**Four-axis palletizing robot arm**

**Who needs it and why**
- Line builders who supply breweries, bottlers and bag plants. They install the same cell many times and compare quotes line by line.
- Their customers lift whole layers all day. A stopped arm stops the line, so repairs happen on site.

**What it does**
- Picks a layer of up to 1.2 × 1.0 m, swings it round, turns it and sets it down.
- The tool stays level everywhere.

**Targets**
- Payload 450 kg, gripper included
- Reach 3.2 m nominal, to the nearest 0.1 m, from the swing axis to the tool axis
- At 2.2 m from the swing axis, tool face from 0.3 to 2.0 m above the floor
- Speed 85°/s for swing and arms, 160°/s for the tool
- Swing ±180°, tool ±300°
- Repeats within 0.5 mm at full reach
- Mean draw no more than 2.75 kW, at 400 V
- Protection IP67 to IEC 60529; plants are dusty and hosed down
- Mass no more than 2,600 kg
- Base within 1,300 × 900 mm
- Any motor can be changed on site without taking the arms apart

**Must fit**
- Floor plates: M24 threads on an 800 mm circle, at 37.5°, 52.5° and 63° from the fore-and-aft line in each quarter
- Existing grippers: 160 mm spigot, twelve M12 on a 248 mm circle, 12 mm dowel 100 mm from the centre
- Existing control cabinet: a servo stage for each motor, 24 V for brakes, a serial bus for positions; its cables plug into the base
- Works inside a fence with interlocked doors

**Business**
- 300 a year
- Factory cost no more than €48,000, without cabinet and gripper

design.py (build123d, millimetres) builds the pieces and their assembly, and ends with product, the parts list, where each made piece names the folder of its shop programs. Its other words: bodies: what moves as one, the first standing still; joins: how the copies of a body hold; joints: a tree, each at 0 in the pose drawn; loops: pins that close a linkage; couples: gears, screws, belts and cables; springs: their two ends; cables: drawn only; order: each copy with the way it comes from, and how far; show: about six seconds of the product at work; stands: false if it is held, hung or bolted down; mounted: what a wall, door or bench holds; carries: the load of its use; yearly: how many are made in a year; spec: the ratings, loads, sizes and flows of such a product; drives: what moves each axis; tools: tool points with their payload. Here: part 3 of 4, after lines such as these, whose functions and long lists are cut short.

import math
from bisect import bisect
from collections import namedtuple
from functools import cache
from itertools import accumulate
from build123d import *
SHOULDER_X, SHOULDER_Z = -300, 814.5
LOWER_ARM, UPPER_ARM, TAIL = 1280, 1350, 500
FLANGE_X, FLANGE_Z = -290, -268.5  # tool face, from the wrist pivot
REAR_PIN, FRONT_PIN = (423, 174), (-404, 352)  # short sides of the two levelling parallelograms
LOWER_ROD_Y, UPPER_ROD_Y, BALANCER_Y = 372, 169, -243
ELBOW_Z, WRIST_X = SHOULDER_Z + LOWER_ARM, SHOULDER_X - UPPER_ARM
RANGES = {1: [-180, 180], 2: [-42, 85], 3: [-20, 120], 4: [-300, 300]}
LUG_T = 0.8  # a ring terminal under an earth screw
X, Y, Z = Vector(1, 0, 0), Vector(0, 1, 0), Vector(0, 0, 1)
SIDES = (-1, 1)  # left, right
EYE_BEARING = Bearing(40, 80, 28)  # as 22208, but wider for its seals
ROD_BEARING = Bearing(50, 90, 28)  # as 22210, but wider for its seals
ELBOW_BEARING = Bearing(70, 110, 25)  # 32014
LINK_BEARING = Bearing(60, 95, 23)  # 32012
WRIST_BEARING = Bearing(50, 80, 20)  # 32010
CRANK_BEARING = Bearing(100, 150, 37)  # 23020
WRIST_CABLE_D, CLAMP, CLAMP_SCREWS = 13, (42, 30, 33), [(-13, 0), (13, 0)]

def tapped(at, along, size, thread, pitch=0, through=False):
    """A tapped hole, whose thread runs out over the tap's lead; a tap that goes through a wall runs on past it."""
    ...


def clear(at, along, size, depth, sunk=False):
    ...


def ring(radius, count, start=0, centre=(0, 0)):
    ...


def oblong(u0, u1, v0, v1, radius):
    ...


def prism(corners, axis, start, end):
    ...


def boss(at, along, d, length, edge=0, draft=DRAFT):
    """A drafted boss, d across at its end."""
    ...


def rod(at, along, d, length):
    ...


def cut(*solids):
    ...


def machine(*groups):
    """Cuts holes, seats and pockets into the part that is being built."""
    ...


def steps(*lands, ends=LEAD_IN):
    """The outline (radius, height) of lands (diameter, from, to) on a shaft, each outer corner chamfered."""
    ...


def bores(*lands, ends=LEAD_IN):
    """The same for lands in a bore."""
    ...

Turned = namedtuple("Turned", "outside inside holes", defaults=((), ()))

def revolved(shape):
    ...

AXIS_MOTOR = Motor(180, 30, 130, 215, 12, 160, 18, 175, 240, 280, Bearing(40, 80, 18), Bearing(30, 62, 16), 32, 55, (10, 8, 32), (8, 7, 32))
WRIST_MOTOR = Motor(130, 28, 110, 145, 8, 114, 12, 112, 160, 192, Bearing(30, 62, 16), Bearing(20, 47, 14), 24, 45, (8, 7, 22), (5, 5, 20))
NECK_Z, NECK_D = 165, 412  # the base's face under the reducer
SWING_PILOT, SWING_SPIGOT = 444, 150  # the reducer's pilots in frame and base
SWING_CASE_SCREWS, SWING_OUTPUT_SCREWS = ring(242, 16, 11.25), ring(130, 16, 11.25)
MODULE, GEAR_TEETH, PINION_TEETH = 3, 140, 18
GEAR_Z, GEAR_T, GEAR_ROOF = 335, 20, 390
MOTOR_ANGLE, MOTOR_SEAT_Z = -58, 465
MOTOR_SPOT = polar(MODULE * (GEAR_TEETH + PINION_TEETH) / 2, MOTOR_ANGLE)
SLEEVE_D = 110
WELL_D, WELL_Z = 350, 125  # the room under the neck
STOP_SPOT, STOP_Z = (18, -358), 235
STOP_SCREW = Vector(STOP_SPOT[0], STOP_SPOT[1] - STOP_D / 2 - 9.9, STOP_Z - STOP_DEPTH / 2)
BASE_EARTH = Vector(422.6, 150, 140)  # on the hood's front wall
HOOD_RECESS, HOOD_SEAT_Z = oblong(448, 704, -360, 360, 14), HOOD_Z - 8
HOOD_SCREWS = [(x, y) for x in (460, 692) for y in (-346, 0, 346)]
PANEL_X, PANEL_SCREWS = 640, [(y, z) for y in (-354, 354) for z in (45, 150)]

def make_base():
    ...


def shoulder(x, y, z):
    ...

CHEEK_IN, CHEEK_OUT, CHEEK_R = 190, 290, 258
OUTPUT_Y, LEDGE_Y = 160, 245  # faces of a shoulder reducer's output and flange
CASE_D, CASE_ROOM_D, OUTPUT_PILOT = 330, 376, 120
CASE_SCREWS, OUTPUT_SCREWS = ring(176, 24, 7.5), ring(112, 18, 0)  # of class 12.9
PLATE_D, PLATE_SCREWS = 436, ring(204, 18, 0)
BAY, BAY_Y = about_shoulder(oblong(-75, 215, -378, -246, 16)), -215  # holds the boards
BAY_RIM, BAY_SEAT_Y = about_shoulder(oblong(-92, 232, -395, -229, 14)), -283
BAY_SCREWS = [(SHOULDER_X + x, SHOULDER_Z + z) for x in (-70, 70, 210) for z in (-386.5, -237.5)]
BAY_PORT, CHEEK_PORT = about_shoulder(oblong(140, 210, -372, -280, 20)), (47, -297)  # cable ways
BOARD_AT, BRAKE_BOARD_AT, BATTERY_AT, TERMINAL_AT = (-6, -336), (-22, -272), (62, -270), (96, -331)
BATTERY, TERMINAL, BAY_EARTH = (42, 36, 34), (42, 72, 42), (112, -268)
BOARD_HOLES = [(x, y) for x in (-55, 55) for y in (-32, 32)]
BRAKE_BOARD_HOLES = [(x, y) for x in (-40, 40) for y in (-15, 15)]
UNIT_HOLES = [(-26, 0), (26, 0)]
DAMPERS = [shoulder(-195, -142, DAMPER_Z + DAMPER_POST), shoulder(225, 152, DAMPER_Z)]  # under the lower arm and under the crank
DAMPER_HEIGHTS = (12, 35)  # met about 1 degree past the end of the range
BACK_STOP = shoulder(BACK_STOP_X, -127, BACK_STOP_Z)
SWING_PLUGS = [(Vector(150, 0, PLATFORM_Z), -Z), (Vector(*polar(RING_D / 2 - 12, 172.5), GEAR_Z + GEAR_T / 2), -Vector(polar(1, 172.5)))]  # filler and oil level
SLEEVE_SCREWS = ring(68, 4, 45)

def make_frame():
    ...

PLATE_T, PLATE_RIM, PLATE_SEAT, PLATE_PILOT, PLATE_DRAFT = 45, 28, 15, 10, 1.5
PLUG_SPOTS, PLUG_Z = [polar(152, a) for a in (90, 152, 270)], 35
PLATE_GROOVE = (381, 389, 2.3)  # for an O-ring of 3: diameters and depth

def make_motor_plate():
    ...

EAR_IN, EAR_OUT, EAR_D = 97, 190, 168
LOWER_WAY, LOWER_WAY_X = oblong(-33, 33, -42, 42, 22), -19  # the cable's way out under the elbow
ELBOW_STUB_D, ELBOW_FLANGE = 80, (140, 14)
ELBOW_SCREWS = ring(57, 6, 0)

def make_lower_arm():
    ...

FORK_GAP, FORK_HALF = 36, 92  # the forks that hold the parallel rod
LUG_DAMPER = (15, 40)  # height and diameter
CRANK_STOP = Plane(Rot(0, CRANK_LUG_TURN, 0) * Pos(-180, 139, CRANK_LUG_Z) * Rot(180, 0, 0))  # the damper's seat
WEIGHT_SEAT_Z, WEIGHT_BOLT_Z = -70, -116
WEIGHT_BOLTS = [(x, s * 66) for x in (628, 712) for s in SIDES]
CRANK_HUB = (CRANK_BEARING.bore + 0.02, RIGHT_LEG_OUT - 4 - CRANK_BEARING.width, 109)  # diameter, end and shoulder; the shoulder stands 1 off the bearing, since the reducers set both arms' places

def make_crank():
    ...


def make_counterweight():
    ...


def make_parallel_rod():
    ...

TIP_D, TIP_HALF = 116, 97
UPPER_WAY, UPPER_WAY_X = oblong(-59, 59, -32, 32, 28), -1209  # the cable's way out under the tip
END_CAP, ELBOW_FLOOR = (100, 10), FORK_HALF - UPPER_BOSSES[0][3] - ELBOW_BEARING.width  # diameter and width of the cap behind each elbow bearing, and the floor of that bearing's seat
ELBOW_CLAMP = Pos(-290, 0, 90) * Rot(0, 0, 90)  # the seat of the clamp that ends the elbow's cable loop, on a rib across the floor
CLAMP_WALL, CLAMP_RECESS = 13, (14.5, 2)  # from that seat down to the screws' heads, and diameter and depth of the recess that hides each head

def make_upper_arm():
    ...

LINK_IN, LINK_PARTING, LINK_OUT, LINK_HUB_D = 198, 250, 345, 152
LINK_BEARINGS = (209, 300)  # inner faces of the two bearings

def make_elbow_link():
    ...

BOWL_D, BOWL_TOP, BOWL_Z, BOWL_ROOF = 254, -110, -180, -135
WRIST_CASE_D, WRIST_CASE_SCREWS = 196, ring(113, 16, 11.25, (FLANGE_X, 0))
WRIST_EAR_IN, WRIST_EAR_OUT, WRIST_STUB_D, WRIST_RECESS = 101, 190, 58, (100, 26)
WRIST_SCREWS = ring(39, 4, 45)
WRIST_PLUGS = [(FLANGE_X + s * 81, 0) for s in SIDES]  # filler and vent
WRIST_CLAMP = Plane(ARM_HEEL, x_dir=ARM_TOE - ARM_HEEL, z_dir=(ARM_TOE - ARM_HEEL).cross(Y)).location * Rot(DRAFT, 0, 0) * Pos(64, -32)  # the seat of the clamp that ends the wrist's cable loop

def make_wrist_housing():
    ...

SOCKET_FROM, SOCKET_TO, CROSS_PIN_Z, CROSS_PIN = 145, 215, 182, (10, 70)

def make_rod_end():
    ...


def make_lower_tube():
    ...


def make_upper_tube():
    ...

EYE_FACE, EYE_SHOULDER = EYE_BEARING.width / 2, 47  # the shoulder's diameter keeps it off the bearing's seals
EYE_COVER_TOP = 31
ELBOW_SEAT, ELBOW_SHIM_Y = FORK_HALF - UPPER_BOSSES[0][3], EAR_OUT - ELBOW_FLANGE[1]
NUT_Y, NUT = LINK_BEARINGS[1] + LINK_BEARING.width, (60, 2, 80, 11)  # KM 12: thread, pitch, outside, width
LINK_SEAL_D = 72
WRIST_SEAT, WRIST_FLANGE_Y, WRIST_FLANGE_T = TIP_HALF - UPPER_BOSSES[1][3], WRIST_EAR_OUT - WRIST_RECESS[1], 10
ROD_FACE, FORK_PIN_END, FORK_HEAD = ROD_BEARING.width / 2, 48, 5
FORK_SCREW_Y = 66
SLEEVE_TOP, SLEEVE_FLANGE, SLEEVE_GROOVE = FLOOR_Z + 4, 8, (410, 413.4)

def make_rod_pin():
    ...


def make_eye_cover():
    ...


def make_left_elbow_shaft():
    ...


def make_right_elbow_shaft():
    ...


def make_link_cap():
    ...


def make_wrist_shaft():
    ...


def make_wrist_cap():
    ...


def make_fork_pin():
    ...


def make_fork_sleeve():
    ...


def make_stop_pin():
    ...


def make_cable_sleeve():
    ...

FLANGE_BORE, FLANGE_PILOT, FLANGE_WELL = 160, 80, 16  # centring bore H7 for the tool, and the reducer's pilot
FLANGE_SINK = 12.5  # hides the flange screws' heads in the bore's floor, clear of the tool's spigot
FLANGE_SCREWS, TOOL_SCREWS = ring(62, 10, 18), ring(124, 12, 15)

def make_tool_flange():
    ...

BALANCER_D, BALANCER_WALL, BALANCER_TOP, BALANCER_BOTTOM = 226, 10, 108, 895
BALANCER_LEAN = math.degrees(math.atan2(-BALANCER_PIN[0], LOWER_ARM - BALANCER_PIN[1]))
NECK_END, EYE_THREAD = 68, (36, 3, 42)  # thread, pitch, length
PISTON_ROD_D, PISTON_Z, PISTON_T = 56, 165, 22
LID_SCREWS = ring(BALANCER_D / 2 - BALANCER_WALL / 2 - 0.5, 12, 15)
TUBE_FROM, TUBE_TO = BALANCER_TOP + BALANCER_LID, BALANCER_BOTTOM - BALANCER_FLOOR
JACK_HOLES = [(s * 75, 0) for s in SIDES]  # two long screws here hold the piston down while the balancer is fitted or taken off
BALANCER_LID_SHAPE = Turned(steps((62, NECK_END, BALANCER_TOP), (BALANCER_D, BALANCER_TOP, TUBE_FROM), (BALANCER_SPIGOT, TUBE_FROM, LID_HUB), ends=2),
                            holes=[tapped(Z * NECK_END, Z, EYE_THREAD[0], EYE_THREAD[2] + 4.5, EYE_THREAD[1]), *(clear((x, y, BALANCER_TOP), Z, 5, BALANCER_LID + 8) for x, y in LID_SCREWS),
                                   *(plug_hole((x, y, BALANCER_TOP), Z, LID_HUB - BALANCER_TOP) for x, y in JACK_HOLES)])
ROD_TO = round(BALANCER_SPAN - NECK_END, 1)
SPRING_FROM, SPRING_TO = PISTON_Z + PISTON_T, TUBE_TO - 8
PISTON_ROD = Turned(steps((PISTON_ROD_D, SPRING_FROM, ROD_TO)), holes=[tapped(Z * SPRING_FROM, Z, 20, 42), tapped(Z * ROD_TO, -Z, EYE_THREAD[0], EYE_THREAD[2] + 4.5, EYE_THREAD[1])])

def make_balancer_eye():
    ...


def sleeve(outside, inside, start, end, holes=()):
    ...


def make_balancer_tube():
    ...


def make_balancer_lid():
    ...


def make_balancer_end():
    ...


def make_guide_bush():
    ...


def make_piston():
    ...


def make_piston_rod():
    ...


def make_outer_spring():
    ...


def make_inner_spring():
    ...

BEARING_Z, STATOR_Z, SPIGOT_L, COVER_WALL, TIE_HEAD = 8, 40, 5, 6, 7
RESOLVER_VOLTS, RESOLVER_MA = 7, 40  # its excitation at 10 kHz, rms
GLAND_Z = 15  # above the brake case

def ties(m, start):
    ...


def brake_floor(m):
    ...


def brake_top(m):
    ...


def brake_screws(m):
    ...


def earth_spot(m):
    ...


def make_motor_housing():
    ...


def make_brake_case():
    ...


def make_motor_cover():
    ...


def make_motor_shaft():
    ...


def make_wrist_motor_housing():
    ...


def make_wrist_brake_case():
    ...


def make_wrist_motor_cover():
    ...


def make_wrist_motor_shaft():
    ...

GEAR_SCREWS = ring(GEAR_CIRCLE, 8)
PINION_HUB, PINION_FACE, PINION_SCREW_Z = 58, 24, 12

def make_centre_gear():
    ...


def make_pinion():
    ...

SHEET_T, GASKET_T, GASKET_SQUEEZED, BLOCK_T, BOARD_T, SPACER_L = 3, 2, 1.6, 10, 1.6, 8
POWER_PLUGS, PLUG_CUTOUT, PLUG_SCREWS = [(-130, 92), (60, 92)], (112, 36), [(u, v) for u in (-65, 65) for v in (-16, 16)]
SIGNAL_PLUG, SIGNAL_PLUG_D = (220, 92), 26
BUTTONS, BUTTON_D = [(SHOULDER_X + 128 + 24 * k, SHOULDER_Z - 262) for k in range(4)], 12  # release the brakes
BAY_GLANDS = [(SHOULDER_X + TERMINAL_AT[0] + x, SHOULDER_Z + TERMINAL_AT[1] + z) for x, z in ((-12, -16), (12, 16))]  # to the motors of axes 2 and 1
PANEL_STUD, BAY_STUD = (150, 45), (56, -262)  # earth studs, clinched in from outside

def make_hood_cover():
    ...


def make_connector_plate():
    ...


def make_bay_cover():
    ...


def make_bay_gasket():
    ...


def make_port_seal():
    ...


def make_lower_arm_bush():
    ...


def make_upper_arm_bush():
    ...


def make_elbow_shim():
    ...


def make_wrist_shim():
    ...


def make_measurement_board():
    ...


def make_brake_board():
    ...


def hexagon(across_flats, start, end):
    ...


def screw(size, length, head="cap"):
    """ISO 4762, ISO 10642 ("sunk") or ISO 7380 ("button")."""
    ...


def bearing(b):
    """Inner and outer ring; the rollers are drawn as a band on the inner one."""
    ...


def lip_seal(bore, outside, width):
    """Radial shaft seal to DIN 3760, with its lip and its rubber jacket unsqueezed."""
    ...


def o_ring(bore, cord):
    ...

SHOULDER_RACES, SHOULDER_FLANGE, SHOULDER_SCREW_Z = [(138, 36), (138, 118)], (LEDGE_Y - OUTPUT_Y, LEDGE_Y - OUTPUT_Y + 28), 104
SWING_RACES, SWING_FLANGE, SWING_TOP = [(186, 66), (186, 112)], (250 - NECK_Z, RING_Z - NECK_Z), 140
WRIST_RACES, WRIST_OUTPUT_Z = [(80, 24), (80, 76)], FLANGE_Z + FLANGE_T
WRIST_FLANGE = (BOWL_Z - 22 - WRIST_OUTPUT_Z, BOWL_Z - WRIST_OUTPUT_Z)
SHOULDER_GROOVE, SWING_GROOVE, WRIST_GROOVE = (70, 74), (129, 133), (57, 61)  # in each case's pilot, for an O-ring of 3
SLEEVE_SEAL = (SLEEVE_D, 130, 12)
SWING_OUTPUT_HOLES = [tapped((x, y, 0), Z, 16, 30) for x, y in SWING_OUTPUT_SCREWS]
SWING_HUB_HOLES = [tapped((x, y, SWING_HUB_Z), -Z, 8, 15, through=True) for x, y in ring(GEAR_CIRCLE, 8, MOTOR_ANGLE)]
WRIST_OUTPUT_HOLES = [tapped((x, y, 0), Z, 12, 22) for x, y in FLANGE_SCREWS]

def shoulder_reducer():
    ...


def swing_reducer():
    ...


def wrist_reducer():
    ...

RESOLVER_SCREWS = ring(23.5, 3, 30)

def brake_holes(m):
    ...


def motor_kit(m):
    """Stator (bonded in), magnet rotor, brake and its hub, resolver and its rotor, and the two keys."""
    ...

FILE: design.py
def gland(thread):
    with BuildPart() as part:
        add([rod(Z * -thread, Z, 20, thread), hexagon(24, 0, 5), boss(Z * 5, Z, 22, 18, 4, 0)])
        cut(rod(Z * -thread, Z, 13.5, thread + 24))
    return part.part


def nut(thread, across_flats, height):
    with BuildPart() as part:
        add(hexagon(across_flats, 0, height))
        cut(rod(Z * 0, Z, thread, height))
    return part.part


def lock_nut():
    with BuildPart() as part:
        add(sleeve(NUT[2], NUT[0], 0, NUT[3]))
        with PolarLocations(NUT[2] / 2, 4):
            Box(6, 7, 3 * NUT[3], mode=Mode.SUBTRACT)
    return part.part


def oil_plug():
    with BuildPart() as part:
        add(revolved(Turned(steps((16, -12, 0), (22, 0, 5), ends=0.6))))
        cut(hexagon(8, -2, 5))
    return part.part


def headless(d, length, key):
    """A set screw or a taper plug."""
    with BuildPart() as part:
        add(revolved(Turned([(d / 2 - 0.6, -length), (d / 2, 0.6 - length), (d / 2, 0)])))
        cut(hexagon(key, -0.4 * length, 0))
    return part.part


def damper(height, d=50):
    return revolved(Turned(steps((10, -14, 0), (d, 0, height - 8), (d - 8, height - 8, height))))


def stud():
    return revolved(Turned([(3, 0), (3, 15.4), (2.4, 16)]))


def ring_terminal(size):
    """Its barrel points along +x."""
    with BuildPart() as part:
        add([rod(Z * 0, Z, 2 * size, LUG_T), prism(oblong(0, size + 4, -2, 2, 0), Z, 0, LUG_T), rod((size + 2, 0, 2.3), X, 4.2, 7)])
        cut(rod(Z * 0, Z, size + 0.4, LUG_T))
    return part.part


def spacer():
    with BuildPart() as part:
        add([hexagon(5.5, 0, SPACER_L), rod(Z * 0, -Z, 3, 6)])
        cut(rod(Z * SPACER_L, -Z, 3, 6))
    return part.part


def lugged_box(length, width, height):
    """A unit with a lug for an M4 screw at each end."""
    with BuildPart() as part:
        add([prism(oblong(-31, 31, -6, 6, 3), Z, 0, 3), prism(oblong(-length / 2, length / 2, -width / 2, width / 2, 2), Z, 0, height)])
        machine([clear((x, y, 3), -Z, 4, 4) for x, y in UNIT_HOLES])
    return part.part


POWER_PLUG_HOLES = [tapped((u, v, 0), Z, 4, 8, through=True) for u, v in PLUG_SCREWS]


def power_plug():
    w, h = PLUG_CUTOUT
    with BuildPart() as part:
        add([prism(oblong(-71, 71, -22, 22, 4), Z, 0, 8), prism(oblong(-59, 59, -21, 21, 5), Z, 8, 30), prism(oblong(1 - w / 2, w / 2 - 1, 1 - h / 2, h / 2 - 1, 2), Z, -22, 0)])
        cut(prism(oblong(-54, 54, -17, 17, 2), Z, 14, 30))
        machine(POWER_PLUG_HOLES)
    return part.part


def signal_plug():
    return revolved(Turned(steps((SIGNAL_PLUG_D, -16, 0), (34, 0, 4), (27, 4, 24), ends=0.5)))


def push_button():
    return revolved(Turned(steps((7, -24, -14), (BUTTON_D, -14, 0), (16, 0, 2), (9, 2, 4), ends=0.4)))


def grommet():
    return revolved(Turned(steps((60, -24, -20), (56.2, -20, 0), (66, 0, 4)), bores((13, -24, 4))))


def end_cap():
    """Its open side points along z; its rubber jacket is drawn unsqueezed."""
    r, width = END_CAP[0] / 2 + 0.1, END_CAP[1]
    return revolved(Turned([(r, 0), (r, width)], [(0, 0), (0, 2), (r - 4, 2), (r - 4, width)]))


CLAMP_THREADS = [tapped((u, v, CLAMP[2]), -Z, 6, CLAMP[2] / 2) for u, v in CLAMP_SCREWS]


def cable_clamp(threaded=()):
    """The cable runs along y. The two halves and their liner are drawn as one, shut on the cable"""
    length, width, height = CLAMP
    with BuildPart() as part:
        add(prism(oblong(-length / 2, length / 2, -width / 2, width / 2, 3), Z, 0, height))
        cut(rod((0, -width / 2, height / 2), Y, WRIST_CABLE_D, width))
        machine([*(clear((u, v, 0), Z, 6, height / 2 if threaded else height) for u, v in CLAMP_SCREWS), *threaded])
    return part.part


def dowel():
    return revolved(Turned(steps((CROSS_PIN[0], 0, CROSS_PIN[1]))))

# ================================================================ places
def place(at, z_dir=Z, x_dir=None):
    return Location(Plane(Vector(at), x_dir=x_dir or (Y if abs(z_dir.X) > 0.9 else X), z_dir=z_dir))


def on_circle(spots, z, upward=True):
    """Places of screws whose heads bear at this height."""
    return [place((x, y, z), Z if upward else -Z) for x, y in spots]


SHOULDER, ELBOW, WRIST = Pos(SHOULDER_X, 0, SHOULDER_Z), Pos(SHOULDER_X, 0, ELBOW_Z), Pos(WRIST_X, 0, ELBOW_Z)
OUTWARD = {s: place((0, 0, 0), Y * s, X * -s) for s in SIDES}  # z outward and y upward, on each side
PLATES = [SHOULDER * OUTWARD[s] * Pos(0, 0, CHEEK_OUT) for s in SIDES]
REDUCERS = [SHOULDER * OUTWARD[s] * Pos(0, 0, OUTPUT_Y) for s in SIDES]
SWING, WRIST_DRIVE = Pos(0, 0, NECK_Z), WRIST * Pos(FLANGE_X, 0, WRIST_OUTPUT_Z)
MOTORS = [Pos(*MOTOR_SPOT, MOTOR_SEAT_Z), *(p * Pos(0, 0, PLATE_T) for p in PLATES)]
MOTOR_4 = [WRIST * Pos(FLANGE_X, 0, BOWL_TOP)]
GEAR = Pos(0, 0, GEAR_Z) * Rot(0, 0, MOTOR_ANGLE)
PINION_TURN = Rot(0, 0, MOTOR_ANGLE + 180 + 180 / PINION_TEETH)  # a gap faces the gear's tooth
ROTORS = [MOTORS[0] * PINION_TURN, *MOTORS[1:]]
PINION = ROTORS[0] * Pos(0, 0, GEAR_Z - 2 - MOTOR_SEAT_Z)
TOOL = WRIST * Pos(FLANGE_X, 0, FLANGE_Z)
FORKS = [p * Pos(TAIL, 0, 0) * OUTWARD[1] for p in (SHOULDER, ELBOW)]
BALANCER = ELBOW * Pos(0, BALANCER_Y, 0) * Rot(0, 180 + BALANCER_LEAN, 0)
LOWER_ROD = SHOULDER * Pos(REAR_PIN[0], LOWER_ROD_Y, REAR_PIN[1])
UPPER_ROD = ELBOW * Pos(FRONT_PIN[0], UPPER_ROD_Y, FRONT_PIN[1]) * Rot(0, -90, 0)
# The open side of each eye (+y) looks away from the casting that holds its pin.
ROD_ENDS = [LOWER_ROD, LOWER_ROD * Pos(0, 0, LOWER_ARM) * Rot(0, 180, 0), UPPER_ROD * Rot(0, 0, 180), UPPER_ROD * Pos(0, 0, UPPER_ARM) * Rot(0, 180, 0)]
BALANCER_EYES = [BALANCER * Pos(0, 0, ROD_TO + NECK_END) * Rot(180, 0, 0), BALANCER * Rot(0, 0, 180)]
EYES = [p * OUTWARD[1] for p in ROD_ENDS + BALANCER_EYES]
STUBS = [ELBOW * OUTWARD[s] for s in SIDES]
WRIST_STUBS = [WRIST * OUTWARD[s] for s in SIDES]
REAR = place((PANEL_X, 0, 0), X, Y)
BAY_FACE = place((0, BAY_SEAT_Y, 0), -Y)
BAY_FLOOR = place((SHOULDER_X, BAY_Y, SHOULDER_Z), -Y)
BAY_TOP = GASKET_SQUEEZED + SHEET_T
LOWER_BUSH_AT = SHOULDER * Pos(LOWER_WAY_X, 0, 1124)
UPPER_BUSH_AT = ELBOW * Pos(UPPER_WAY_X, 0, -37) * Rot(0, -5, 0) * Pos(0, 0, -BLOCK_T / 2)
TAPER_PLUGS = [*(place(at, -along, Z.cross(along) if along.X else X) for at, along in SWING_PLUGS), *(WRIST * at for at in on_circle(WRIST_PLUGS, BOWL_TOP - 4)), *(BALANCER * at for at in on_circle(JACK_HOLES, BALANCER_TOP, False))]
# Earth points, each on the face that its ring terminal lies on: screws in base and frame, studs in connector plate and bay cover
EARTH_SCREWS = [place(BASE_EARTH, X, -Y), BAY_FLOOR * Pos(*BAY_EARTH) * Rot(0, 0, -90)]
EARTH_STUDS = [REAR * place((*PANEL_STUD, 0), -Z), BAY_FACE * place((SHOULDER_X + BAY_STUD[0], SHOULDER_Z + BAY_STUD[1], GASKET_SQUEEZED), -Z)]
BOARD_SPOTS = [(at[0] + x, at[1] + y) for at, holes in ((BOARD_AT, BOARD_HOLES), (BRAKE_BOARD_AT, BRAKE_BOARD_HOLES)) for x, y in holes]
UNIT_SPOTS = [(at[0] + x, at[1] + y) for at in (BATTERY_AT, TERMINAL_AT) for x, y in UNIT_HOLES]


def each(places, *moves):
    return [p * move for p in places for move in moves]


def up(z):
    return Pos(0, 0, z)


def motor_earth(m):
    return Pos(*earth_spot(m), brake_floor(m)) * Rot(0, 0, 30)


def gland_seat(m):
    return place((0, -m.side / 2, m.case + GLAND_Z), -Y)


if __name__ == "__main__":
    big, small = AXIS_MOTOR, WRIST_MOTOR
    stator, rotor, brake, brake_hub, resolver, resolver_rotor, key, brake_key = motor_kit(big)
    stator_4, rotor_4, brake_4, brake_hub_4, resolver_4, resolver_rotor_4, key_4, brake_key_4 = motor_kit(small)
    swing_case, swing_output, swing_hub, swing_race = swing_reducer()
    shoulder_case, shoulder_output, shoulder_input, shoulder_race = shoulder_reducer()
    wrist_case, wrist_output, wrist_input, wrist_race = wrist_reducer()

    def copies(piece, places):
        return [p * piece for p in places]

    assembly = Compound(children=[
        make_base(),  # Base-1
        up(HOOD_SEAT_Z) * make_hood_cover(),  # Hood cover-1
        *copies(screw(6, 12, "button"), on_circle(HOOD_SCREWS, HOOD_SEAT_Z + SHEET_T)),  # Hood screw
        REAR * make_connector_plate(),  # Connector plate-1
        *copies(screw(6, 12, "button"), each([REAR], *on_circle(PANEL_SCREWS, SHEET_T))),  # Connector plate screw
        *copies(power_plug(), each([REAR], *on_circle(POWER_PLUGS, SHEET_T))),  # Power socket
        *copies(screw(4, 10), each([REAR * Pos(*at) for at in POWER_PLUGS], *on_circle(PLUG_SCREWS, 0, False))),  # Socket screw
        REAR * Pos(*SIGNAL_PLUG, SHEET_T) * signal_plug(),  # Signal socket-1
        REAR * Pos(*SIGNAL_PLUG, -5) * nut(SIGNAL_PLUG_D, 32, 5),  # Socket nut-1
        Pos(*STOP_SPOT, STOP_Z) * make_stop_pin(),  # Stop pin-1
        place(STOP_SCREW, -Y) * headless(8, 10, 4),  # Stop screw-1
        *copies(ring_terminal(6), EARTH_SCREWS + EARTH_STUDS),  # Earth terminal
        *copies(screw(6, 10), each(EARTH_SCREWS, up(LUG_T))),  # Earth screw
        *copies(stud(), each(EARTH_STUDS, up(-SHEET_T))),  # Earth stud
        *copies(nut(6, 10, 5.2), each(EARTH_STUDS, up(LUG_T))),  # Earth nut
        # axis 1
        SWING * swing_case,  # Swing reducer case-1
        SWING * swing_output,  # Swing reducer output-1
        SWING * swing_hub,  # Swing reducer input-1
        *copies(swing_race, [SWING * up(z) for _, z in SWING_RACES]),  # Swing reducer bearing
        SWING * up(sum(SWING_GROOVE) / 2) * o_ring(SWING_PILOT - 5, 3),  # Swing O-ring-1
        SWING * up(-8) * lip_seal(*SLEEVE_SEAL),  # Sleeve seal-1
        *copies(screw(16, 65), on_circle(SWING_OUTPUT_SCREWS, WELL_Z, False)),  # Swing output screw
        *copies(screw(12, 60), on_circle(SWING_CASE_SCREWS, NECK_Z + SWING_FLANGE[0], False)),  # Swing case screw
        GEAR * make_centre_gear(),  # Centre gear-1
        *copies(screw(8, 35), each([GEAR], *on_circle(GEAR_SCREWS, GEAR_T))),  # Gear screw
        PINION * make_pinion(),  # Pinion-1
        PINION * place(Z * PINION_SCREW_Z, -Z) * screw(8, 80),  # Pinion screw-1
        make_frame(),  # Frame-1
        make_cable_sleeve(),  # Cable sleeve-1
        up(sum(SLEEVE_GROOVE) / 2) * o_ring(SLEEVE_D - 4, 2.5),  # Sleeve O-ring-1
        *copies(screw(6, 20), on_circle(SLEEVE_SCREWS, SLEEVE_TOP + SLEEVE_FLANGE)),  # Sleeve screw
        Pos(DAMPERS[0]) * damper(DAMPER_HEIGHTS[0]),  # Arm damper-1
        place(BACK_STOP, X) * damper(DAMPER_HEIGHTS[0]),  # Arm damper-2
        Pos(DAMPERS[1]) * damper(DAMPER_HEIGHTS[1]),  # Crank damper-1
        SHOULDER * CRANK_STOP.location * damper(*LUG_DAMPER),  # Lug damper-1
        *copies(headless(16, 10, 8), TAPER_PLUGS),  # Taper plug
        place(shoulder(CHEEK_PORT[0], CHEEK_OUT - 2, CHEEK_PORT[1]), Y) * grommet(),  # Grommet-1
        # the bay in the left cheek
        place((0, -CHEEK_IN, 0), -Y) * make_port_seal(),  # Port seal-1
        *copies(spacer(), each([BAY_FLOOR], *on_circle(BOARD_SPOTS, 0))),  # Spacer
        BAY_FLOOR * Pos(*BOARD_AT, SPACER_L) * make_measurement_board(),  # Measurement board-1
        BAY_FLOOR * Pos(*BRAKE_BOARD_AT, SPACER_L) * make_brake_board(),  # Brake board-1
        *copies(screw(3, 6), each([BAY_FLOOR], *on_circle(BOARD_SPOTS, SPACER_L + BOARD_T))),  # Board screw
        BAY_FLOOR * Pos(*BATTERY_AT) * lugged_box(*BATTERY),  # Battery-1
        BAY_FLOOR * Pos(*TERMINAL_AT) * lugged_box(*TERMINAL),  # Terminal block-1
        *copies(screw(4, 10), each([BAY_FLOOR], *on_circle(UNIT_SPOTS, 3))),  # Unit screw
        BAY_FACE * make_bay_gasket(),  # Bay gasket-1
        BAY_FACE * up(GASKET_SQUEEZED) * make_bay_cover(),  # Bay cover-1
        *copies(screw(6, 16, "button"), each([BAY_FACE], *on_circle(BAY_SCREWS, BAY_TOP))),  # Bay screw
        *copies(push_button(), each([BAY_FACE], *on_circle(BUTTONS, BAY_TOP))),  # Brake button
        *copies(nut(BUTTON_D, 15, 3), each([BAY_FACE], *on_circle(BUTTONS, GASKET_SQUEEZED - 3))),  # Button nut
        *copies(nut(20, 24, 5), each([BAY_FACE], *on_circle(BAY_GLANDS, GASKET_SQUEEZED - 5))),  # Gland nut
        # axes 2 and 3
        *copies(shoulder_case, REDUCERS),  # Shoulder reducer case
        *copies(shoulder_output, REDUCERS),  # Shoulder reducer output
        *copies(shoulder_input, REDUCERS),  # Shoulder reducer input
        *copies(shoulder_race, each(REDUCERS, *(up(z) for _, z in SHOULDER_RACES))),  # Shoulder reducer bearing
        *copies(o_ring(CASE_D - 5, 3), each(REDUCERS, up(sum(SHOULDER_GROOVE) / 2))),  # Shoulder O-ring
        *copies(screw(12, 45), each(REDUCERS, *on_circle(CASE_SCREWS, SHOULDER_FLANGE[1]))),  # Shoulder case screw
        *copies(screw(16, 130), each(REDUCERS, *on_circle(OUTPUT_SCREWS, SHOULDER_SCREW_Z))),  # Shoulder output screw
        *copies(make_motor_plate(), PLATES),  # Motor plate
        *copies(o_ring(382, 3), each(PLATES, up(PLATE_GROOVE[2] / 2))),  # Plate O-ring
        *copies(screw(12, 35), each(PLATES, *on_circle(PLATE_SCREWS, PLATE_SEAT))),  # Plate screw
        *copies(oil_plug(), each(PLATES, *on_circle(PLUG_SPOTS, PLUG_Z))),  # Oil plug
        SHOULDER * make_lower_arm(),  # Lower arm-1
        LOWER_BUSH_AT * make_lower_arm_bush(),  # Lower arm bush-1
        SHOULDER * make_crank(),  # Crank-1
        SHOULDER * OUTWARD[1] * up(CRANK_HUB[1]) * bearing(CRANK_BEARING)[0],  # Crank bearing inner-1
        SHOULDER * OUTWARD[1] * up(CRANK_HUB[1]) * bearing(CRANK_BEARING)[1],  # Crank bearing outer-1
        SHOULDER * make_counterweight(),  # Counterweight-1
        *copies(screw(20, 80), each([SHOULDER], *on_circle(WEIGHT_BOLTS, WEIGHT_BOLT_Z, False))),  # Counterweight screw
        # the motors of axes 1, 2 and 3
        *copies(make_motor_housing(), MOTORS),  # Motor housing
        *copies(make_brake_case(), MOTORS),  # Brake case
        *copies(make_motor_cover(), MOTORS),  # Motor cover
        *copies(make_motor_shaft(), ROTORS),  # Motor shaft
        *copies(stator, MOTORS),  # Motor stator
        *copies(rotor, ROTORS),  # Motor rotor
        *copies(brake, MOTORS),  # Motor brake
        *copies(brake_hub, ROTORS),  # Motor brake hub
        *copies(resolver, MOTORS),  # Motor resolver
        *copies(resolver_rotor, ROTORS),  # Motor resolver rotor
        *copies(key, ROTORS),  # Motor key
        *copies(brake_key, ROTORS),  # Motor brake key
        *copies(bearing(big.front)[0], each(MOTORS, up(BEARING_Z))),  # Motor front bearing inner
        *copies(bearing(big.front)[1], each(MOTORS, up(BEARING_Z))),  # Motor front bearing outer
        *copies(bearing(big.rear)[0], each(MOTORS, up(big.housing - SPIGOT_L))),  # Motor rear bearing inner
        *copies(bearing(big.rear)[1], each(MOTORS, up(big.housing - SPIGOT_L))),  # Motor rear bearing outer
        *copies(lip_seal(big.front.bore, big.front.outside - 12, 7), each(MOTORS, place((0, 0, 0), -Z))),  # Motor seal
        *copies(o_ring(big.pilot - 4, 2.5), each(MOTORS, up(-4.3))),  # Motor O-ring
        *copies(screw(6, 70), each(MOTORS, *on_circle(ties(big, 31), big.case - TIE_HEAD))),  # Motor tie screw
        *copies(screw(5, 50), each(MOTORS, *on_circle(brake_screws(big), brake_top(big)))),  # Motor brake screw
        *copies(screw(3, 10), each(MOTORS, *on_circle(RESOLVER_SCREWS, brake_top(big) + 3))),  # Motor resolver screw
        *copies(screw(6, 45), each(MOTORS, *on_circle(ties(big, 59), big.cover - TIE_HEAD))),  # Motor cover screw
        *copies(screw(12, 35), each(MOTORS, *on_circle(ring(big.circle / 2, 4, 45), big.flange))),  # Motor flange screw
        # the motor of axis 4
        *copies(make_wrist_motor_housing(), MOTOR_4),  # Wrist motor housing
        *copies(make_wrist_brake_case(), MOTOR_4),  # Wrist brake case
        *copies(make_wrist_motor_cover(), MOTOR_4),  # Wrist motor cover
        *copies(make_wrist_motor_shaft(), MOTOR_4),  # Wrist motor shaft
        *copies(stator_4, MOTOR_4),  # Wrist motor stator
        *copies(rotor_4, MOTOR_4),  # Wrist motor rotor
        *copies(brake_4, MOTOR_4),  # Wrist motor brake
        *copies(brake_hub_4, MOTOR_4),  # Wrist motor brake hub
        *copies(resolver_4, MOTOR_4),  # Wrist motor resolver
        *copies(resolver_rotor_4, MOTOR_4),  # Wrist motor resolver rotor
        *copies(key_4, MOTOR_4),  # Wrist motor key
        *copies(brake_key_4, MOTOR_4),  # Wrist motor brake key
        *copies(bearing(small.front)[0], each(MOTOR_4, up(BEARING_Z))),  # Wrist motor front bearing inner
        *copies(bearing(small.front)[1], each(MOTOR_4, up(BEARING_Z))),  # Wrist motor front bearing outer
        *copies(bearing(small.rear)[0], each(MOTOR_4, up(small.housing - SPIGOT_L))),  # Wrist motor rear bearing inner
        *copies(bearing(small.rear)[1], each(MOTOR_4, up(small.housing - SPIGOT_L))),  # Wrist motor rear bearing outer
        *copies(lip_seal(small.front.bore, small.front.outside - 12, 7), each(MOTOR_4, place((0, 0, 0), -Z))),  # Wrist motor seal
        *copies(o_ring(small.pilot - 4, 2.5), each(MOTOR_4, up(-4.3))),  # Wrist motor O-ring
        *copies(screw(6, 50), each(MOTOR_4, *on_circle(ties(small, 31), small.case - TIE_HEAD))),  # Wrist motor tie screw
        *copies(screw(5, 35), each(MOTOR_4, *on_circle(brake_screws(small), brake_top(small)))),  # Wrist motor brake screw
        *copies(screw(3, 10), each(MOTOR_4, *on_circle(RESOLVER_SCREWS, brake_top(small) + 3))),  # Wrist motor resolver screw
        *copies(screw(6, 35), each(MOTOR_4, *on_circle(ties(small, 59), small.cover - TIE_HEAD))),  # Wrist motor cover screw
        *copies(screw(8, 25), each(MOTOR_4, *on_circle(ring(small.circle / 2, 4, 45), small.flange))),  # Wrist motor flange screw
        *copies(gland(9), [*each(MOTORS, gland_seat(big)), *each(MOTOR_4, gland_seat(small)), *each([BAY_FACE], *on_circle(BAY_GLANDS, BAY_TOP))]),  # Cable gland
        *copies(ring_terminal(4), each(MOTORS, motor_earth(big)) + each(MOTOR_4, motor_earth(small))),  # Motor earth terminal
        *copies(screw(4, 8), each(MOTORS, motor_earth(big) * up(LUG_T)) + each(MOTOR_4, motor_earth(small) * up(LUG_T))),  # Motor earth screw
        # parallel rod, upper arm and elbow
        SHOULDER * Pos(TAIL, 0, 0) * make_parallel_rod(),  # Parallel rod-1
        *copies(bearing(ROD_BEARING)[0], each(FORKS, up(-ROD_FACE))),  # Rod bearing inner
        *copies(bearing(ROD_BEARING)[1], each(FORKS, up(-ROD_FACE))),  # Rod bearing outer
        *copies(make_fork_pin(), FORKS),  # Fork pin
        *copies(make_fork_sleeve(), FORKS),  # Fork sleeve
        *copies(screw(16, 45), each(FORKS, up(FORK_SCREW_Y))),  # Fork screw
        ELBOW * make_upper_arm(),  # Upper arm-1
        UPPER_BUSH_AT * make_upper_arm_bush(),  # Upper arm bush-1
        ELBOW * ELBOW_CLAMP * cable_clamp(CLAMP_THREADS),  # Elbow clamp-1
        *copies(screw(6, 45, "sunk"), each([ELBOW * ELBOW_CLAMP], *on_circle(CLAMP_SCREWS, -CLAMP_WALL, False))),  # Elbow clamp screw
        *copies(end_cap(), each(STUBS, up(ELBOW_FLOOR - END_CAP[1] - 0.5))),  # Elbow end cap
        *copies(make_elbow_shim(), each(STUBS, up(ELBOW_SHIM_Y))),  # Elbow shim
        STUBS[0] * make_left_elbow_shaft(),  # Left elbow shaft-1
        STUBS[1] * make_right_elbow_shaft(),  # Right elbow shaft-1
        *copies(bearing(ELBOW_BEARING)[0], each(STUBS, up(ELBOW_SEAT - ELBOW_BEARING.width))),  # Elbow bearing inner
        *copies(bearing(ELBOW_BEARING)[1], each(STUBS, up(ELBOW_SEAT - ELBOW_BEARING.width))),  # Elbow bearing outer
        *copies(lip_seal(ELBOW_STUB_D, ELBOW_BEARING.outside, 10), each(STUBS, place(Z * FORK_HALF, -Z))),  # Elbow seal
        *copies(screw(10, 30, "sunk"), each(STUBS, *on_circle(ELBOW_SCREWS, EAR_OUT))),  # Elbow screw
        # the levelling linkage
        ELBOW * make_elbow_link(),  # Elbow link-1
        *copies(bearing(LINK_BEARING)[0], [STUBS[1] * up(y) for y in LINK_BEARINGS]),  # Link bearing inner
        *copies(bearing(LINK_BEARING)[1], [STUBS[1] * up(y) for y in LINK_BEARINGS]),  # Link bearing outer
        STUBS[1] * up(LINK_BEARINGS[0] - 10) * lip_seal(LINK_SEAL_D, LINK_BEARING.outside, 10),  # Link seal-1
        STUBS[1] * up(NUT_Y) * lock_nut(),  # Lock nut-1
        STUBS[1] * make_link_cap(),  # Link cap-1
        LOWER_ROD * make_lower_tube(),  # Lower tube-1
        UPPER_ROD * make_upper_tube(),  # Upper tube-1
        *copies(make_rod_end(), ROD_ENDS),  # Rod end
        *copies(dowel(), each(ROD_ENDS, place((0, -CROSS_PIN[1] / 2, CROSS_PIN_Z), Y))),  # Cross pin
        *copies(make_rod_pin(), EYES[:5]),  # Rod pin
        *copies(bearing(EYE_BEARING)[0], each(EYES, up(-EYE_FACE))),  # Eye bearing inner
        *copies(bearing(EYE_BEARING)[1], each(EYES, up(-EYE_FACE))),  # Eye bearing outer
        *copies(make_eye_cover(), EYES),  # Eye cover
        *copies(screw(12, 35, "sunk"), each(EYES, up(EYE_COVER_TOP))),  # Eye screw
        # the wrist
        WRIST * make_wrist_housing(),  # Wrist housing-1
        *copies(make_wrist_shaft(), WRIST_STUBS),  # Wrist shaft
        *copies(make_wrist_shim(), each(WRIST_STUBS, up(WRIST_FLANGE_Y))),  # Wrist shim
        *copies(bearing(WRIST_BEARING)[0], each(WRIST_STUBS, up(WRIST_SEAT - WRIST_BEARING.width))),  # Wrist bearing inner
        *copies(bearing(WRIST_BEARING)[1], each(WRIST_STUBS, up(WRIST_SEAT - WRIST_BEARING.width))),  # Wrist bearing outer
        *copies(lip_seal(WRIST_STUB_D, WRIST_BEARING.outside, 8), each(WRIST_STUBS, place(Z * (TIP_HALF - 1), -Z))),  # Wrist seal
        *copies(screw(8, 20), each(WRIST_STUBS, *on_circle(WRIST_SCREWS, WRIST_FLANGE_Y + WRIST_FLANGE_T))),  # Wrist shaft screw
        *copies(make_wrist_cap(), WRIST_STUBS),  # Wrist cap
        WRIST * WRIST_CLAMP * cable_clamp(),  # Wrist clamp-1
        *copies(screw(6, 45), each([WRIST * WRIST_CLAMP], *on_circle(CLAMP_SCREWS, CLAMP[2]))),  # Wrist clamp screw
        WRIST_DRIVE * wrist_case,  # Wrist reducer case-1
        WRIST_DRIVE * wrist_output,  # Wrist reducer output-1
        WRIST_DRIVE * wrist_input,  # Wrist reducer input-1
        *copies(wrist_race, [WRIST_DRIVE * up(z) for _, z in WRIST_RACES]),  # Wrist reducer bearing
        WRIST_DRIVE * up(sum(WRIST_GROOVE) / 2) * o_ring(WRIST_CASE_D - 5, 3),  # Wrist O-ring-1
        *copies(screw(10, 40), each([WRIST], *on_circle(WRIST_CASE_SCREWS, WRIST_OUTPUT_Z + WRIST_FLANGE[0], False))),  # Wrist case screw
        TOOL * make_tool_flange(),  # Tool flange-1
        *copies(screw(12, 30), each([TOOL], *on_circle(FLANGE_SCREWS, FLANGE_WELL + FLANGE_SINK, False))),  # Flange screw
        # the balancer
        BALANCER * make_balancer_tube(),  # Balancer tube-1
        BALANCER * make_balancer_lid(),  # Balancer lid-1
        BALANCER * make_balancer_end(),  # Balancer end-1
        BALANCER * make_guide_bush(),  # Guide bush-1
        BALANCER * up(BALANCER_BOTTOM - 10) * lip_seal(PISTON_ROD_D, 80, 8),  # Rod wiper-1
        BALANCER * make_piston(),  # Piston-1
        BALANCER * make_piston_rod(),  # Piston rod-1
        BALANCER * place(Z * PISTON_Z, -Z) * screw(20, 60),  # Piston screw-1
        BALANCER * up(SPRING_FROM) * make_outer_spring(),  # Outer spring-1
        BALANCER * up(SPRING_FROM) * make_inner_spring(),  # Inner spring-1
        *copies(screw(5, 30), each([BALANCER], *on_circle(LID_SCREWS, BALANCER_TOP, False))),  # Lid screw
        *copies(make_balancer_eye(), BALANCER_EYES),  # Balancer eye
    ])


# ================================================================ product
WHITE = "white paint"
IRON, SHAFT_STEEL, ALUMINIUM = "ductile iron", "alloy steel 42CrMo4", "aluminium A356"


def made(material, finish, *names):
    return {name: {"folder": name.lower().replace(" ", "_"), "material": material, "finish": finish} for name in names}


def standard(finish, table):
    return {name: {"bought": size, "finish": finish} for name, size in table.items()}


def threads(holes):
    return [{"male": False, "d": h.tap, "pitch": h.pitch, "from": h.at, "to": h.at + h.along * h.thread} for h in holes if getattr(h, "tap", 0)]


def thread(male, d, pitch, start, end):
    return {"male": male, "d": d, "pitch": pitch, "from": [0, 0, start], "to": [0, 0, end]}


def bought(name, grams, finish="steel", material="steel", tapped=()):
    return {"bought": name, "grams": grams, "finish": finish, "material": material, **({"threads": list(tapped)} if tapped else {})}


def bearing_rings(name, title, grams):
    return {f"{name} {which}": bought(title, grams / 2) for which in ("inner", "outer")}


def motor_pieces(name, m, rating, holds, grams, front, rear):
    kit, brake, resolver = f"frameless servo motor {rating} with thermistor", f"spring-applied brake 24 V, {holds} Nm, {m.bore - 36} across", f"brushless resolver size 15, {RESOLVER_VOLTS} V 10 kHz {RESOLVER_MA} mA, ratio 0.5"
    return {f"{name} stator": bought(kit, grams[0], "copper"), f"{name} rotor": bought(kit, grams[1]),
            f"{name} brake": bought(brake, grams[2], "blackened steel", tapped=threads(brake_holes(m))), f"{name} brake hub": bought(brake, 150),
            f"{name} resolver": bought(resolver, 70), f"{name} resolver rotor": bought(resolver, 30),
            **{f"{name} {which}": bought(f"parallel key DIN 6885 A {w}x{h}x{length}", round(w * h * length / 135)) for which, (w, h, length) in (("key", m.key), ("brake key", m.brake_key))},
            **bearing_rings(f"{name} front bearing", f"ball bearing {front[0]}-2RS", front[1]), **bearing_rings(f"{name} rear bearing", f"ball bearing {rear[0]}-2RS", rear[1]),
            f"{name} seal": bought(f"shaft seal {m.front.bore}x{m.front.outside - 12}x7", 20, "black rubber", "rubber FKM"), f"{name} O-ring": {"bought": f"ORING {m.pilot - 4}x2.5"}}


def reducer_pieces(name, title, grams, output_holes=(), input_holes=()):
    return {f"{name} case": bought(title, grams[0], WHITE), f"{name} output": bought(title, grams[1], WHITE, tapped=threads(output_holes)),
            f"{name} input": bought(title, grams[2], tapped=threads(input_holes)), f"{name} bearing": bought(title, grams[3])}


PIECES = {
    **made(IRON, WHITE, "Base", "Frame", "Motor plate", "Lower arm", "Crank", "Parallel rod", "Upper arm", "Elbow link", "Wrist housing", "Rod end", "Balancer eye"),
    **made("cast steel", WHITE, "Counterweight"),
    **made(ALUMINIUM, WHITE, "Motor housing", "Brake case", "Motor cover", "Wrist motor housing", "Wrist brake case", "Wrist motor cover"),
    **made(SHAFT_STEEL, "steel", "Motor shaft", "Wrist motor shaft", "Pinion", "Centre gear", "Wrist shaft"),
    **made(SHAFT_STEEL, WHITE, "Left elbow shaft", "Right elbow shaft", "Rod pin", "Fork pin", "Fork sleeve"),
    **made("structural steel S355", WHITE, "Lower tube", "Upper tube", "Balancer tube", "Balancer lid", "Balancer end", "Eye cover"),
    **made("structural steel S355", "steel", "Piston"), **made("steel C45", "chrome", "Piston rod"), **made("phosphor bronze", "bronze", "Guide bush"),
    **made("steel C45", "blackened steel", "Tool flange"), **made(SHAFT_STEEL, "blackened steel", "Stop pin"), **made("spring steel", "blackened steel", "Outer spring", "Inner spring"),
    **made("aluminium 6061-T6", WHITE, "Link cap", "Wrist cap"), **made("aluminium 6061-T6", "aluminium", "Cable sleeve"),
    **made("mild steel S235", WHITE, "Hood cover", "Bay cover"), **made("mild steel S235", "black paint", "Connector plate"),
    **made("rubber NBR", "black rubber", "Bay gasket", "Port seal", "Lower arm bush", "Upper arm bush"), **made("stainless steel 304", "steel", "Elbow shim", "Wrist shim"),
    **made("FR4", "green", "Measurement board", "Brake board"),
    **reducer_pieces("Swing reducer", "hollow cycloidal reducer 28:1, 5500 Nm", (52000, 66000, 4500, 2600), SWING_OUTPUT_HOLES, SWING_HUB_HOLES),
    **reducer_pieces("Shoulder reducer", "cycloidal reducer 211:1, 7000 Nm", (27000, 52000, 1500, 1900)),
    **reducer_pieces("Wrist reducer", "cycloidal reducer 112:1, 1250 Nm", (8000, 12000, 600, 500), WRIST_OUTPUT_HOLES),
    **motor_pieces("Motor", AXIS_MOTOR, "400 V 6 kW 40 Nm", 100, (10500, 4200, 3000), ("6208", 370), ("6206", 200)),
    **motor_pieces("Wrist motor", WRIST_MOTOR, "400 V 2.5 kW 13 Nm", 16, (2700, 900, 750), ("6206", 200), ("6204", 110)),
    # The tapered roller bearings are greased; in the wrist's closed bore sheet-metal Nilos rings, which are not drawn, hold the grease
    **bearing_rings("Crank bearing", "sealed spherical roller bearing 23020-2RS", 2250), **bearing_rings("Rod bearing", "sealed spherical roller bearing 50x90x28", 700),
    **bearing_rings("Eye bearing", "sealed spherical roller bearing 40x80x28", 600), **bearing_rings("Elbow bearing", "tapered roller bearing 32014", 840),

    **bearing_rings("Link bearing", "tapered roller bearing 32012", 590), **bearing_rings("Wrist bearing", "tapered roller bearing 32010", 370),
    **{name: bought(f"shaft seal {size}", grams, "black rubber", "rubber NBR") for name, size, grams in (
        ("Elbow seal", "80x110x10", 60), ("Wrist seal", "58x80x8", 28), ("Link seal", "72x95x10", 42), ("Sleeve seal", "110x130x12", 65), ("Rod wiper", "56x80x8", 28))},
    **{f"{name} O-ring": {"bought": f"ORING {size}"} for name, size in (("Plate", "382x3"), ("Swing", "439x3"), ("Shoulder", "325x3"), ("Wrist", "191x3"), ("Sleeve", "106x2.5"))},
    "Lock nut": bought("lock nut KM 12, M60x2", 160, tapped=[thread(False, NUT[0], NUT[1], 0, NUT[3])]),
    "Oil plug": bought("magnetic screw plug DIN 908 M16x1.5 with seal", 28, WHITE, tapped=[thread(True, 16, 1.5, 0, -12)]),
    "Taper plug": bought("taper plug DIN 906 M16x1.5", 12, WHITE, tapped=[thread(True, 16, 1.5, 0, -10)]),  # its cone is drawn as a cylinder
    **{f"{name} damper": bought(f"rubber buffer 50x{height}, stud M10", 40 + 2 * height, "black rubber", "rubber", [thread(True, 10, 1.5, 0, -14)]) for name, height in zip(("Arm", "Crank"), DAMPER_HEIGHTS)},
    "Lug damper": bought(f"rubber buffer {LUG_DAMPER[1]}x{LUG_DAMPER[0]}, stud M10", 50, "black rubber", "rubber", [thread(True, 10, 1.5, 0, -14)]),
    "Earth terminal": bought("ring terminal M6 for 2.5 mm2", 1.5, "tin", "copper"), "Motor earth terminal": bought("ring terminal M4 for 2.5 mm2", 1, "tin", "copper"),
    "Grommet": bought("cable grommet 56", 45, "black rubber", "rubber EPDM"),
    "Elbow end cap": bought("rubber-covered end cap 100x10", 70, "black rubber", "rubber NBR"),
    "Elbow clamp": bought("cable clamp DIN 3015-1 size 2 with rubber liner, one half threaded", 90, "aluminium", "aluminium", threads(CLAMP_THREADS)),
    "Wrist clamp": bought("cable clamp DIN 3015-1 size 2 with rubber liner", 90, "aluminium", "aluminium"),
    "Cable gland": bought("cable gland M20x1.5 IP68", 40, "nickel", "brass", [thread(True, 20, 1.5, 0, -9)]), "Gland nut": bought("gland nut M20x1.5", 7, "nickel", "brass", [thread(False, 20, 1.5, 0, 5)]),
    "Power socket": bought("keyed heavy-duty socket size 24B, 500 V 35 A", 320, "grey paint", "aluminium", threads(POWER_PLUG_HOLES)),
    "Signal socket": bought("keyed round socket, 12 poles", 70, "nickel", "brass", [thread(True, SIGNAL_PLUG_D, 1, 0, -16)]), "Socket nut": bought("socket nut M26x1", 12, "nickel", "brass", [thread(False, SIGNAL_PLUG_D, 1, 0, 5)]),
    "Brake button": bought("push button 24 V 3 A IP67", 12, "black plastic", "PA6", [thread(True, BUTTON_D, 0.75, 0, -14)]), "Button nut": bought("button nut M12x0.75", 2, "nickel", "brass", [thread(False, BUTTON_D, 0.75, 0, 3)]),
    "Spacer": bought("hexagon spacer M3x8, male and female", 2, "brass", "brass", [thread(True, 3, 0.5, 0, -6), thread(False, 3, 0.5, SPACER_L, SPACER_L - 6)]),
    "Battery": bought("primary lithium battery pack 7.2 V in a case, with protection and plug", 70, "blue plastic", "ABS"), "Terminal block": bought("plug-in terminal block 500 V 35 A", 90, "grey plastic", "PA6"),
    **standard(WHITE, {"Plate screw": "ISO4762 M12x35", "Swing case screw": "ISO4762 M12x60", "Wrist case screw": "ISO4762 M10x40", "Motor flange screw": "ISO4762 M12x35", "Wrist motor flange screw": "ISO4762 M8x25",
                       "Eye screw": "ISO10642 M12x35", "Elbow screw": "ISO10642 M10x30", "Fork screw": "ISO4762 M16x45", "Lid screw": "ISO4762 M5x30", "Cross pin": "ISO2338 10x70", "Counterweight screw": "ISO4762 M20x80"}),
    **standard("zinc steel", {"Hood screw": "ISO7380 M6x12", "Connector plate screw": "ISO7380 M6x12", "Bay screw": "ISO7380 M6x16", "Socket screw": "ISO4762 M4x10", "Sleeve screw": "ISO4762 M6x20", "Board screw": "ISO4762 M3x6",
                              "Unit screw": "ISO4762 M4x10", "Motor cover screw": "ISO4762 M6x45", "Wrist motor cover screw": "ISO4762 M6x35", "Stop screw": "ISO4026 M8x10",
                              "Earth screw": "ISO4762 M6x10", "Earth stud": "STUD M6x16", "Earth nut": "ISO4032 M6", "Motor earth screw": "ISO4762 M4x8",
                              "Elbow clamp screw": "ISO10642 M6x45", "Wrist clamp screw": "ISO4762 M6x45"}),
    **standard("blackened steel", {"Swing output screw": "ISO4762 M16x65", "Gear screw": "ISO4762 M8x35", "Pinion screw": "ISO4762 M8x80", "Shoulder case screw": "ISO4762 M12x45", "Shoulder output screw": "ISO4762 M16x130",
                                   "Motor tie screw": "ISO4762 M6x70", "Motor brake screw": "ISO4762 M5x50", "Motor resolver screw": "ISO4762 M3x10", "Wrist motor tie screw": "ISO4762 M6x50",
                                   "Wrist motor brake screw": "ISO4762 M5x35", "Wrist motor resolver screw": "ISO4762 M3x10", "Wrist shaft screw": "ISO4762 M8x20", "Flange screw": "ISO4762 M12x30", "Piston screw": "ISO4762 M20x60"}),
}
PIECES["Balancer eye"]["threads"] = [thread(True, *EYE_THREAD[:2], NECK_END + 6, NECK_END + EYE_THREAD[2])]
PIECES["Balancer lid"]["threads"], PIECES["Piston rod"]["threads"] = threads(BALANCER_LID_SHAPE.holes), threads(PISTON_ROD.holes)
PIECES["Right elbow shaft"]["threads"] = [thread(True, NUT[0], NUT[1], NUT_Y, NUT_Y + NUT[3] + 2)]


def of(name, count=1, batch=1):
    """The copies of a piece that are fitted together as the given batch."""
    return [f"{name}-{(batch - 1) * count + k + 1}" for k in range(count)]


def nth(k, *names):
    return [f"{name}-{k}" for name in names]


def rings(name, k=1):
    return nth(k, f"{name} inner", f"{name} outer")


def put(names, way=None, travel=0):
    return {"put": [names] if isinstance(names, str) else names, **({"from": way, "travel": travel} if way is not None else {})}


def group(name, *steps):
    return {"group": name, "steps": list(steps)}


# Motors: axis, the prefix of their pieces, their number, and the way from flange to cover
MOTOR_SETS = {1: ("Motor", 1, Z), 2: ("Motor", 2, -Y), 3: ("Motor", 3, Y), 4: ("Wrist motor", 1, Z)}


def motor_names(axis):
    prefix, k, _ = MOTOR_SETS[axis]
    case = f"{'Brake' if axis < 4 else 'Wrist brake'} case-{k}"
    return lambda part, count=0: case if part == "case" else of(f"{prefix} {part}", count, k) if count else f"{prefix} {part}-{k}"


def motor_fixed(axis):
    m = motor_names(axis)
    return [*map(m, ("housing", "case", "cover", "stator", "brake", "resolver", "front bearing outer", "rear bearing outer", "seal", "O-ring")),
            *m("tie screw", 4), *m("brake screw", 3), *m("resolver screw", 3), *m("cover screw", 4), *m("flange screw", 4), *nth(axis, "Cable gland", "Motor earth terminal", "Motor earth screw")]


def motor_turning(axis):
    return [*map(motor_names(axis), ("shaft", "rotor", "brake hub", "resolver rotor", "key", "brake key", "front bearing inner", "rear bearing inner"))]


def motor_joins(axis):
    m = motor_names(axis)
    return [*([m(part), m("shaft"), "press"] for part in ("rotor", "front bearing inner", "rear bearing inner")), *([m(part), m("shaft"), "glue"] for part in ("brake hub", "resolver rotor")),
            *([m(part), m("housing"), "press"] for part in ("seal", "front bearing outer")), [m("stator"), m("housing"), "glue"]]


def motor_steps(axis, key_way, *more):
    m, way = motor_names(axis), MOTOR_SETS[axis][2]
    return [group(f"rotor {axis}", put(m("shaft")), put(m("rotor"), way, 230), put([m("front bearing inner"), m("front bearing outer")], -way, 100), put([m("rear bearing inner"), m("rear bearing outer")], way, 100),
                  put(m("brake key"), key_way, 20)),
            group(f"motor {axis}", put(m("housing")), put(m("stator"), way, 160), put(f"@rotor {axis}", way, 250), put(m("seal"), -way, 70), put(m("O-ring"), -way, 70), put(m("case"), way, 100), put(m("tie screw", 4), way, 90),
                  put(f"Motor earth terminal-{axis}", way, 60), put(f"Motor earth screw-{axis}", way, 70),
                  put([m("brake"), m("brake hub")], way, 80), put(m("brake screw", 3), way, 70), put([m("resolver"), m("resolver rotor")], way, 30), put(m("resolver screw", 3), way, 30), put(m("key"), key_way, 20), *more),
            put(f"@motor {axis}", way, 160), put(m("flange screw", 4), way, 280), put(m("cover"), way, 50), put(m("cover screw", 4), way, 60), put(f"Cable gland-{axis}", -Z if way.Y else -Y, 20)]


def eye_fixed(k):
    return nth(k, "Eye bearing inner", "Eye cover", "Eye screw") + nth(k, "Rod pin") * (k < 6)


def fork_fixed(k):
    return nth(k, "Rod bearing inner", "Fork pin", "Fork sleeve", "Fork screw")


def reducer(name, k=1):
    return nth(k, f"{name} case", f"{name} output", f"{name} input") + of(f"{name} bearing", 2, k)


BODIES = {
    "base": ["Base-1"],
    "frame": ["Frame-1", "Swing reducer case-1", *of("Swing reducer bearing", 2), *of("Swing case screw", 16), "Cable sleeve-1", *of("Sleeve screw", 4), *of("Taper plug", 2), *of("Shoulder O-ring", 2),
              *nth(1, "Swing O-ring", "Sleeve O-ring", "Crank damper", "Grommet", "Port seal"), *of("Arm damper", 2), *nth(2, "Earth terminal", "Earth screw", "Earth stud", "Earth nut"), "Earth terminal-4",
              *of("Spacer", 8), *of("Board screw", 8), *of("Unit screw", 4), *of("Bay screw", 6), *of("Brake button", 4), *of("Button nut", 4), *of("Gland nut", 2), "Cable gland-5", "Cable gland-6",
              *nth(1, "Measurement board", "Brake board", "Battery", "Terminal block", "Bay gasket", "Bay cover"), *of("Shoulder reducer case", 2), *of("Shoulder reducer bearing", 4), *of("Shoulder case screw", 2 * len(CASE_SCREWS)),
              *of("Motor plate", 2), *of("Plate O-ring", 2), *of("Plate screw", 36), *of("Oil plug", 6), *motor_fixed(1), *motor_fixed(2), *motor_fixed(3), *eye_fixed(1), *eye_fixed(5)],
    "centre gear": ["Swing reducer input-1", "Centre gear-1", *of("Gear screw", 8)],
    "rotor 1": motor_turning(1) + ["Pinion-1", "Pinion screw-1"],
    "rotor 2": motor_turning(2) + ["Shoulder reducer input-1"],
    "rotor 3": motor_turning(3) + ["Shoulder reducer input-2"],
    "rotor 4": motor_turning(4) + ["Wrist reducer input-1"],
    "lower arm": [*nth(1, "Lower arm", "Shoulder reducer output", "Crank bearing outer", "Left elbow shaft", "Right elbow shaft", "Lock nut", "Lower arm bush"), *of("Shoulder output screw", len(OUTPUT_SCREWS)), *of("Elbow bearing inner", 2),
                  *of("Elbow screw", 12), *of("Elbow shim", 2), *of("Link bearing inner", 2), *eye_fixed(6)],
    "crank": ["Crank-1", "Shoulder reducer output-2", *of("Shoulder output screw", len(OUTPUT_SCREWS), 2), "Crank bearing inner-1", "Lug damper-1", "Counterweight-1", *of("Counterweight screw", 4), *fork_fixed(1)],
    "parallel rod": ["Parallel rod-1", *of("Rod bearing outer", 2)],
    "upper arm": ["Upper arm-1", "Upper arm bush-1", "Elbow clamp-1", *of("Elbow clamp screw", 2), *of("Elbow bearing outer", 2), *of("Elbow end cap", 2), *of("Elbow seal", 2), *of("Wrist bearing outer", 2), *of("Wrist seal", 2), *fork_fixed(2)],
    "elbow link": ["Elbow link-1", *of("Link bearing outer", 2), "Link seal-1", "Link cap-1", *eye_fixed(2), *eye_fixed(3)],
    **{f"{name.lower()} rod": [f"{name} tube-1", *of("Rod end", 2, k), *of("Cross pin", 2, k), *of("Eye bearing outer", 2, k)] for k, name in ((1, "Lower"), (2, "Upper"))},
    "wrist": ["Wrist housing-1", *of("Wrist shaft", 2), *of("Wrist bearing inner", 2), *of("Wrist shaft screw", 8), *of("Wrist cap", 2), "Wrist reducer case-1", *of("Wrist reducer bearing", 2), *of("Wrist case screw", 16),
              "Wrist O-ring-1", "Wrist clamp-1", *of("Wrist clamp screw", 2), *of("Wrist shim", 2), *of("Taper plug", 2, 2), *motor_fixed(4), *eye_fixed(4)],
    "flange": ["Tool flange-1", "Wrist reducer output-1", *of("Flange screw", 10)],
    "balancer": [*nth(1, "Balancer tube", "Balancer lid", "Balancer end", "Guide bush", "Rod wiper", "Outer spring", "Inner spring"), *of("Lid screw", 12), *of("Taper plug", 2, 3), "Balancer eye-2", "Eye bearing outer-6"],
    "piston": [*nth(1, "Piston", "Piston rod", "Piston screw", "Balancer eye"), "Eye bearing outer-5"],
}

PIN_HOSTS = ["Frame-1", "Elbow link-1", "Elbow link-1", "Wrist housing-1", "Frame-1"]
EYE_HOSTS = of("Rod end", 4) + of("Balancer eye", 2)
# Every screw, the lock nut and the balancer's eyes go in with thread-locking compound, and the motors' joint faces get liquid sealant; neither is drawn
JOINS = [
    *(join for axis in MOTOR_SETS for join in motor_joins(axis)),
    *([f"Rod pin-{k}", host, "press"] for k, host in enumerate(PIN_HOSTS, 1)), *([f"Eye bearing outer-{k}", host, "press"] for k, host in enumerate(EYE_HOSTS, 1)),
    *([f"Cross pin-{k}", f"Rod end-{k}", "press"] for k in range(1, 5)),  # m6 in H7, drawn at the nominal size
    *([f"Rod end-{k}", tube, "glue"] for k, tube in enumerate(2 * ["Lower tube-1"] + 2 * ["Upper tube-1"], 1)),  # retaining compound fills the play; the cross pins carry the load
    *([f"{name}-{k}", host, "press"] for k in (1, 2) for name, host in (("Rod bearing outer", "Parallel rod-1"), ("Elbow bearing outer", "Upper arm-1"), ("Elbow end cap", "Upper arm-1"), ("Elbow seal", "Upper arm-1"), ("Wrist bearing outer", "Upper arm-1"),
                                                                       ("Wrist seal", "Upper arm-1"), ("Link bearing outer", "Elbow link-1"), ("Wrist cap", "Wrist housing-1"))),
    ["Link cap-1", "Elbow link-1", "press"], ["Crank bearing outer-1", "Lower arm-1", "press"], ["Crank bearing inner-1", "Crank-1", "press"], ["Link seal-1", "Elbow link-1", "press"],
    ["Sleeve seal-1", "Swing reducer output-1", "press"], ["Grommet-1", "Frame-1", "press"], ["Port seal-1", "Frame-1", "press"], ["Lower arm bush-1", "Lower arm-1", "press"], ["Upper arm bush-1", "Upper arm-1", "press"],
    ["Earth stud-1", "Connector plate-1", "press"], ["Earth stud-2", "Bay cover-1", "press"],
    ["Balancer end-1", "Balancer tube-1", "weld"],  # MAG butt weld, ground flush before the springs go in
    ["Guide bush-1", "Balancer end-1", "press"], ["Rod wiper-1", "Balancer end-1", "press"],
]


def hinge(name, on, moves, at, axis=-Y, **more):
    return {"name": name, "type": "hinge", "on": on, "moves": moves, "at": at.position, "axis": axis, **more}


DOWN_BALANCER = (BALANCER * up(1)).position - BALANCER.position
# The controller keeps the angle between the arms within 20 to 160 degrees, so each shoulder axis has its whole range only after the other has moved.
JOINTS = [
    hinge("axis 1", "base", "frame", SWING, Z, range=RANGES[1]),
    hinge("axis 2", "frame", "lower arm", REDUCERS[0], range=RANGES[2], after={"axis 3": 20}),
    hinge("axis 3", "frame", "crank", REDUCERS[1], range=RANGES[3], after={"axis 2": 50}),
    hinge("axis 4", "wrist", "flange", WRIST_DRIVE, Z, range=RANGES[4]),
    hinge("elbow", "lower arm", "upper arm", ELBOW), hinge("parallel rod", "crank", "parallel rod", FORKS[0]), hinge("elbow link", "lower arm", "elbow link", STUBS[1] * up(LINK_PARTING)),
    hinge("lower rod", "frame", "lower rod", EYES[0]), hinge("upper rod", "elbow link", "upper rod", EYES[2]), hinge("wrist pivot", "upper arm", "wrist", WRIST),
    hinge("balancer", "lower arm", "balancer", BALANCER),
    {"name": "piston", "type": "slide", "on": "balancer", "moves": "piston", "at": (BALANCER * up(TUBE_TO)).position, "axis": DOWN_BALANCER, "range": [-2, 280]},
    hinge("centre gear", "frame", "centre gear", GEAR, Z),
    *(hinge(f"rotor {axis}", "frame" if axis < 4 else "wrist", f"rotor {axis}", at * up(BEARING_Z), Z if way.Z else -Y) for (axis, (_, _, way)), at in zip(MOTOR_SETS.items(), MOTORS + MOTOR_4)),
]
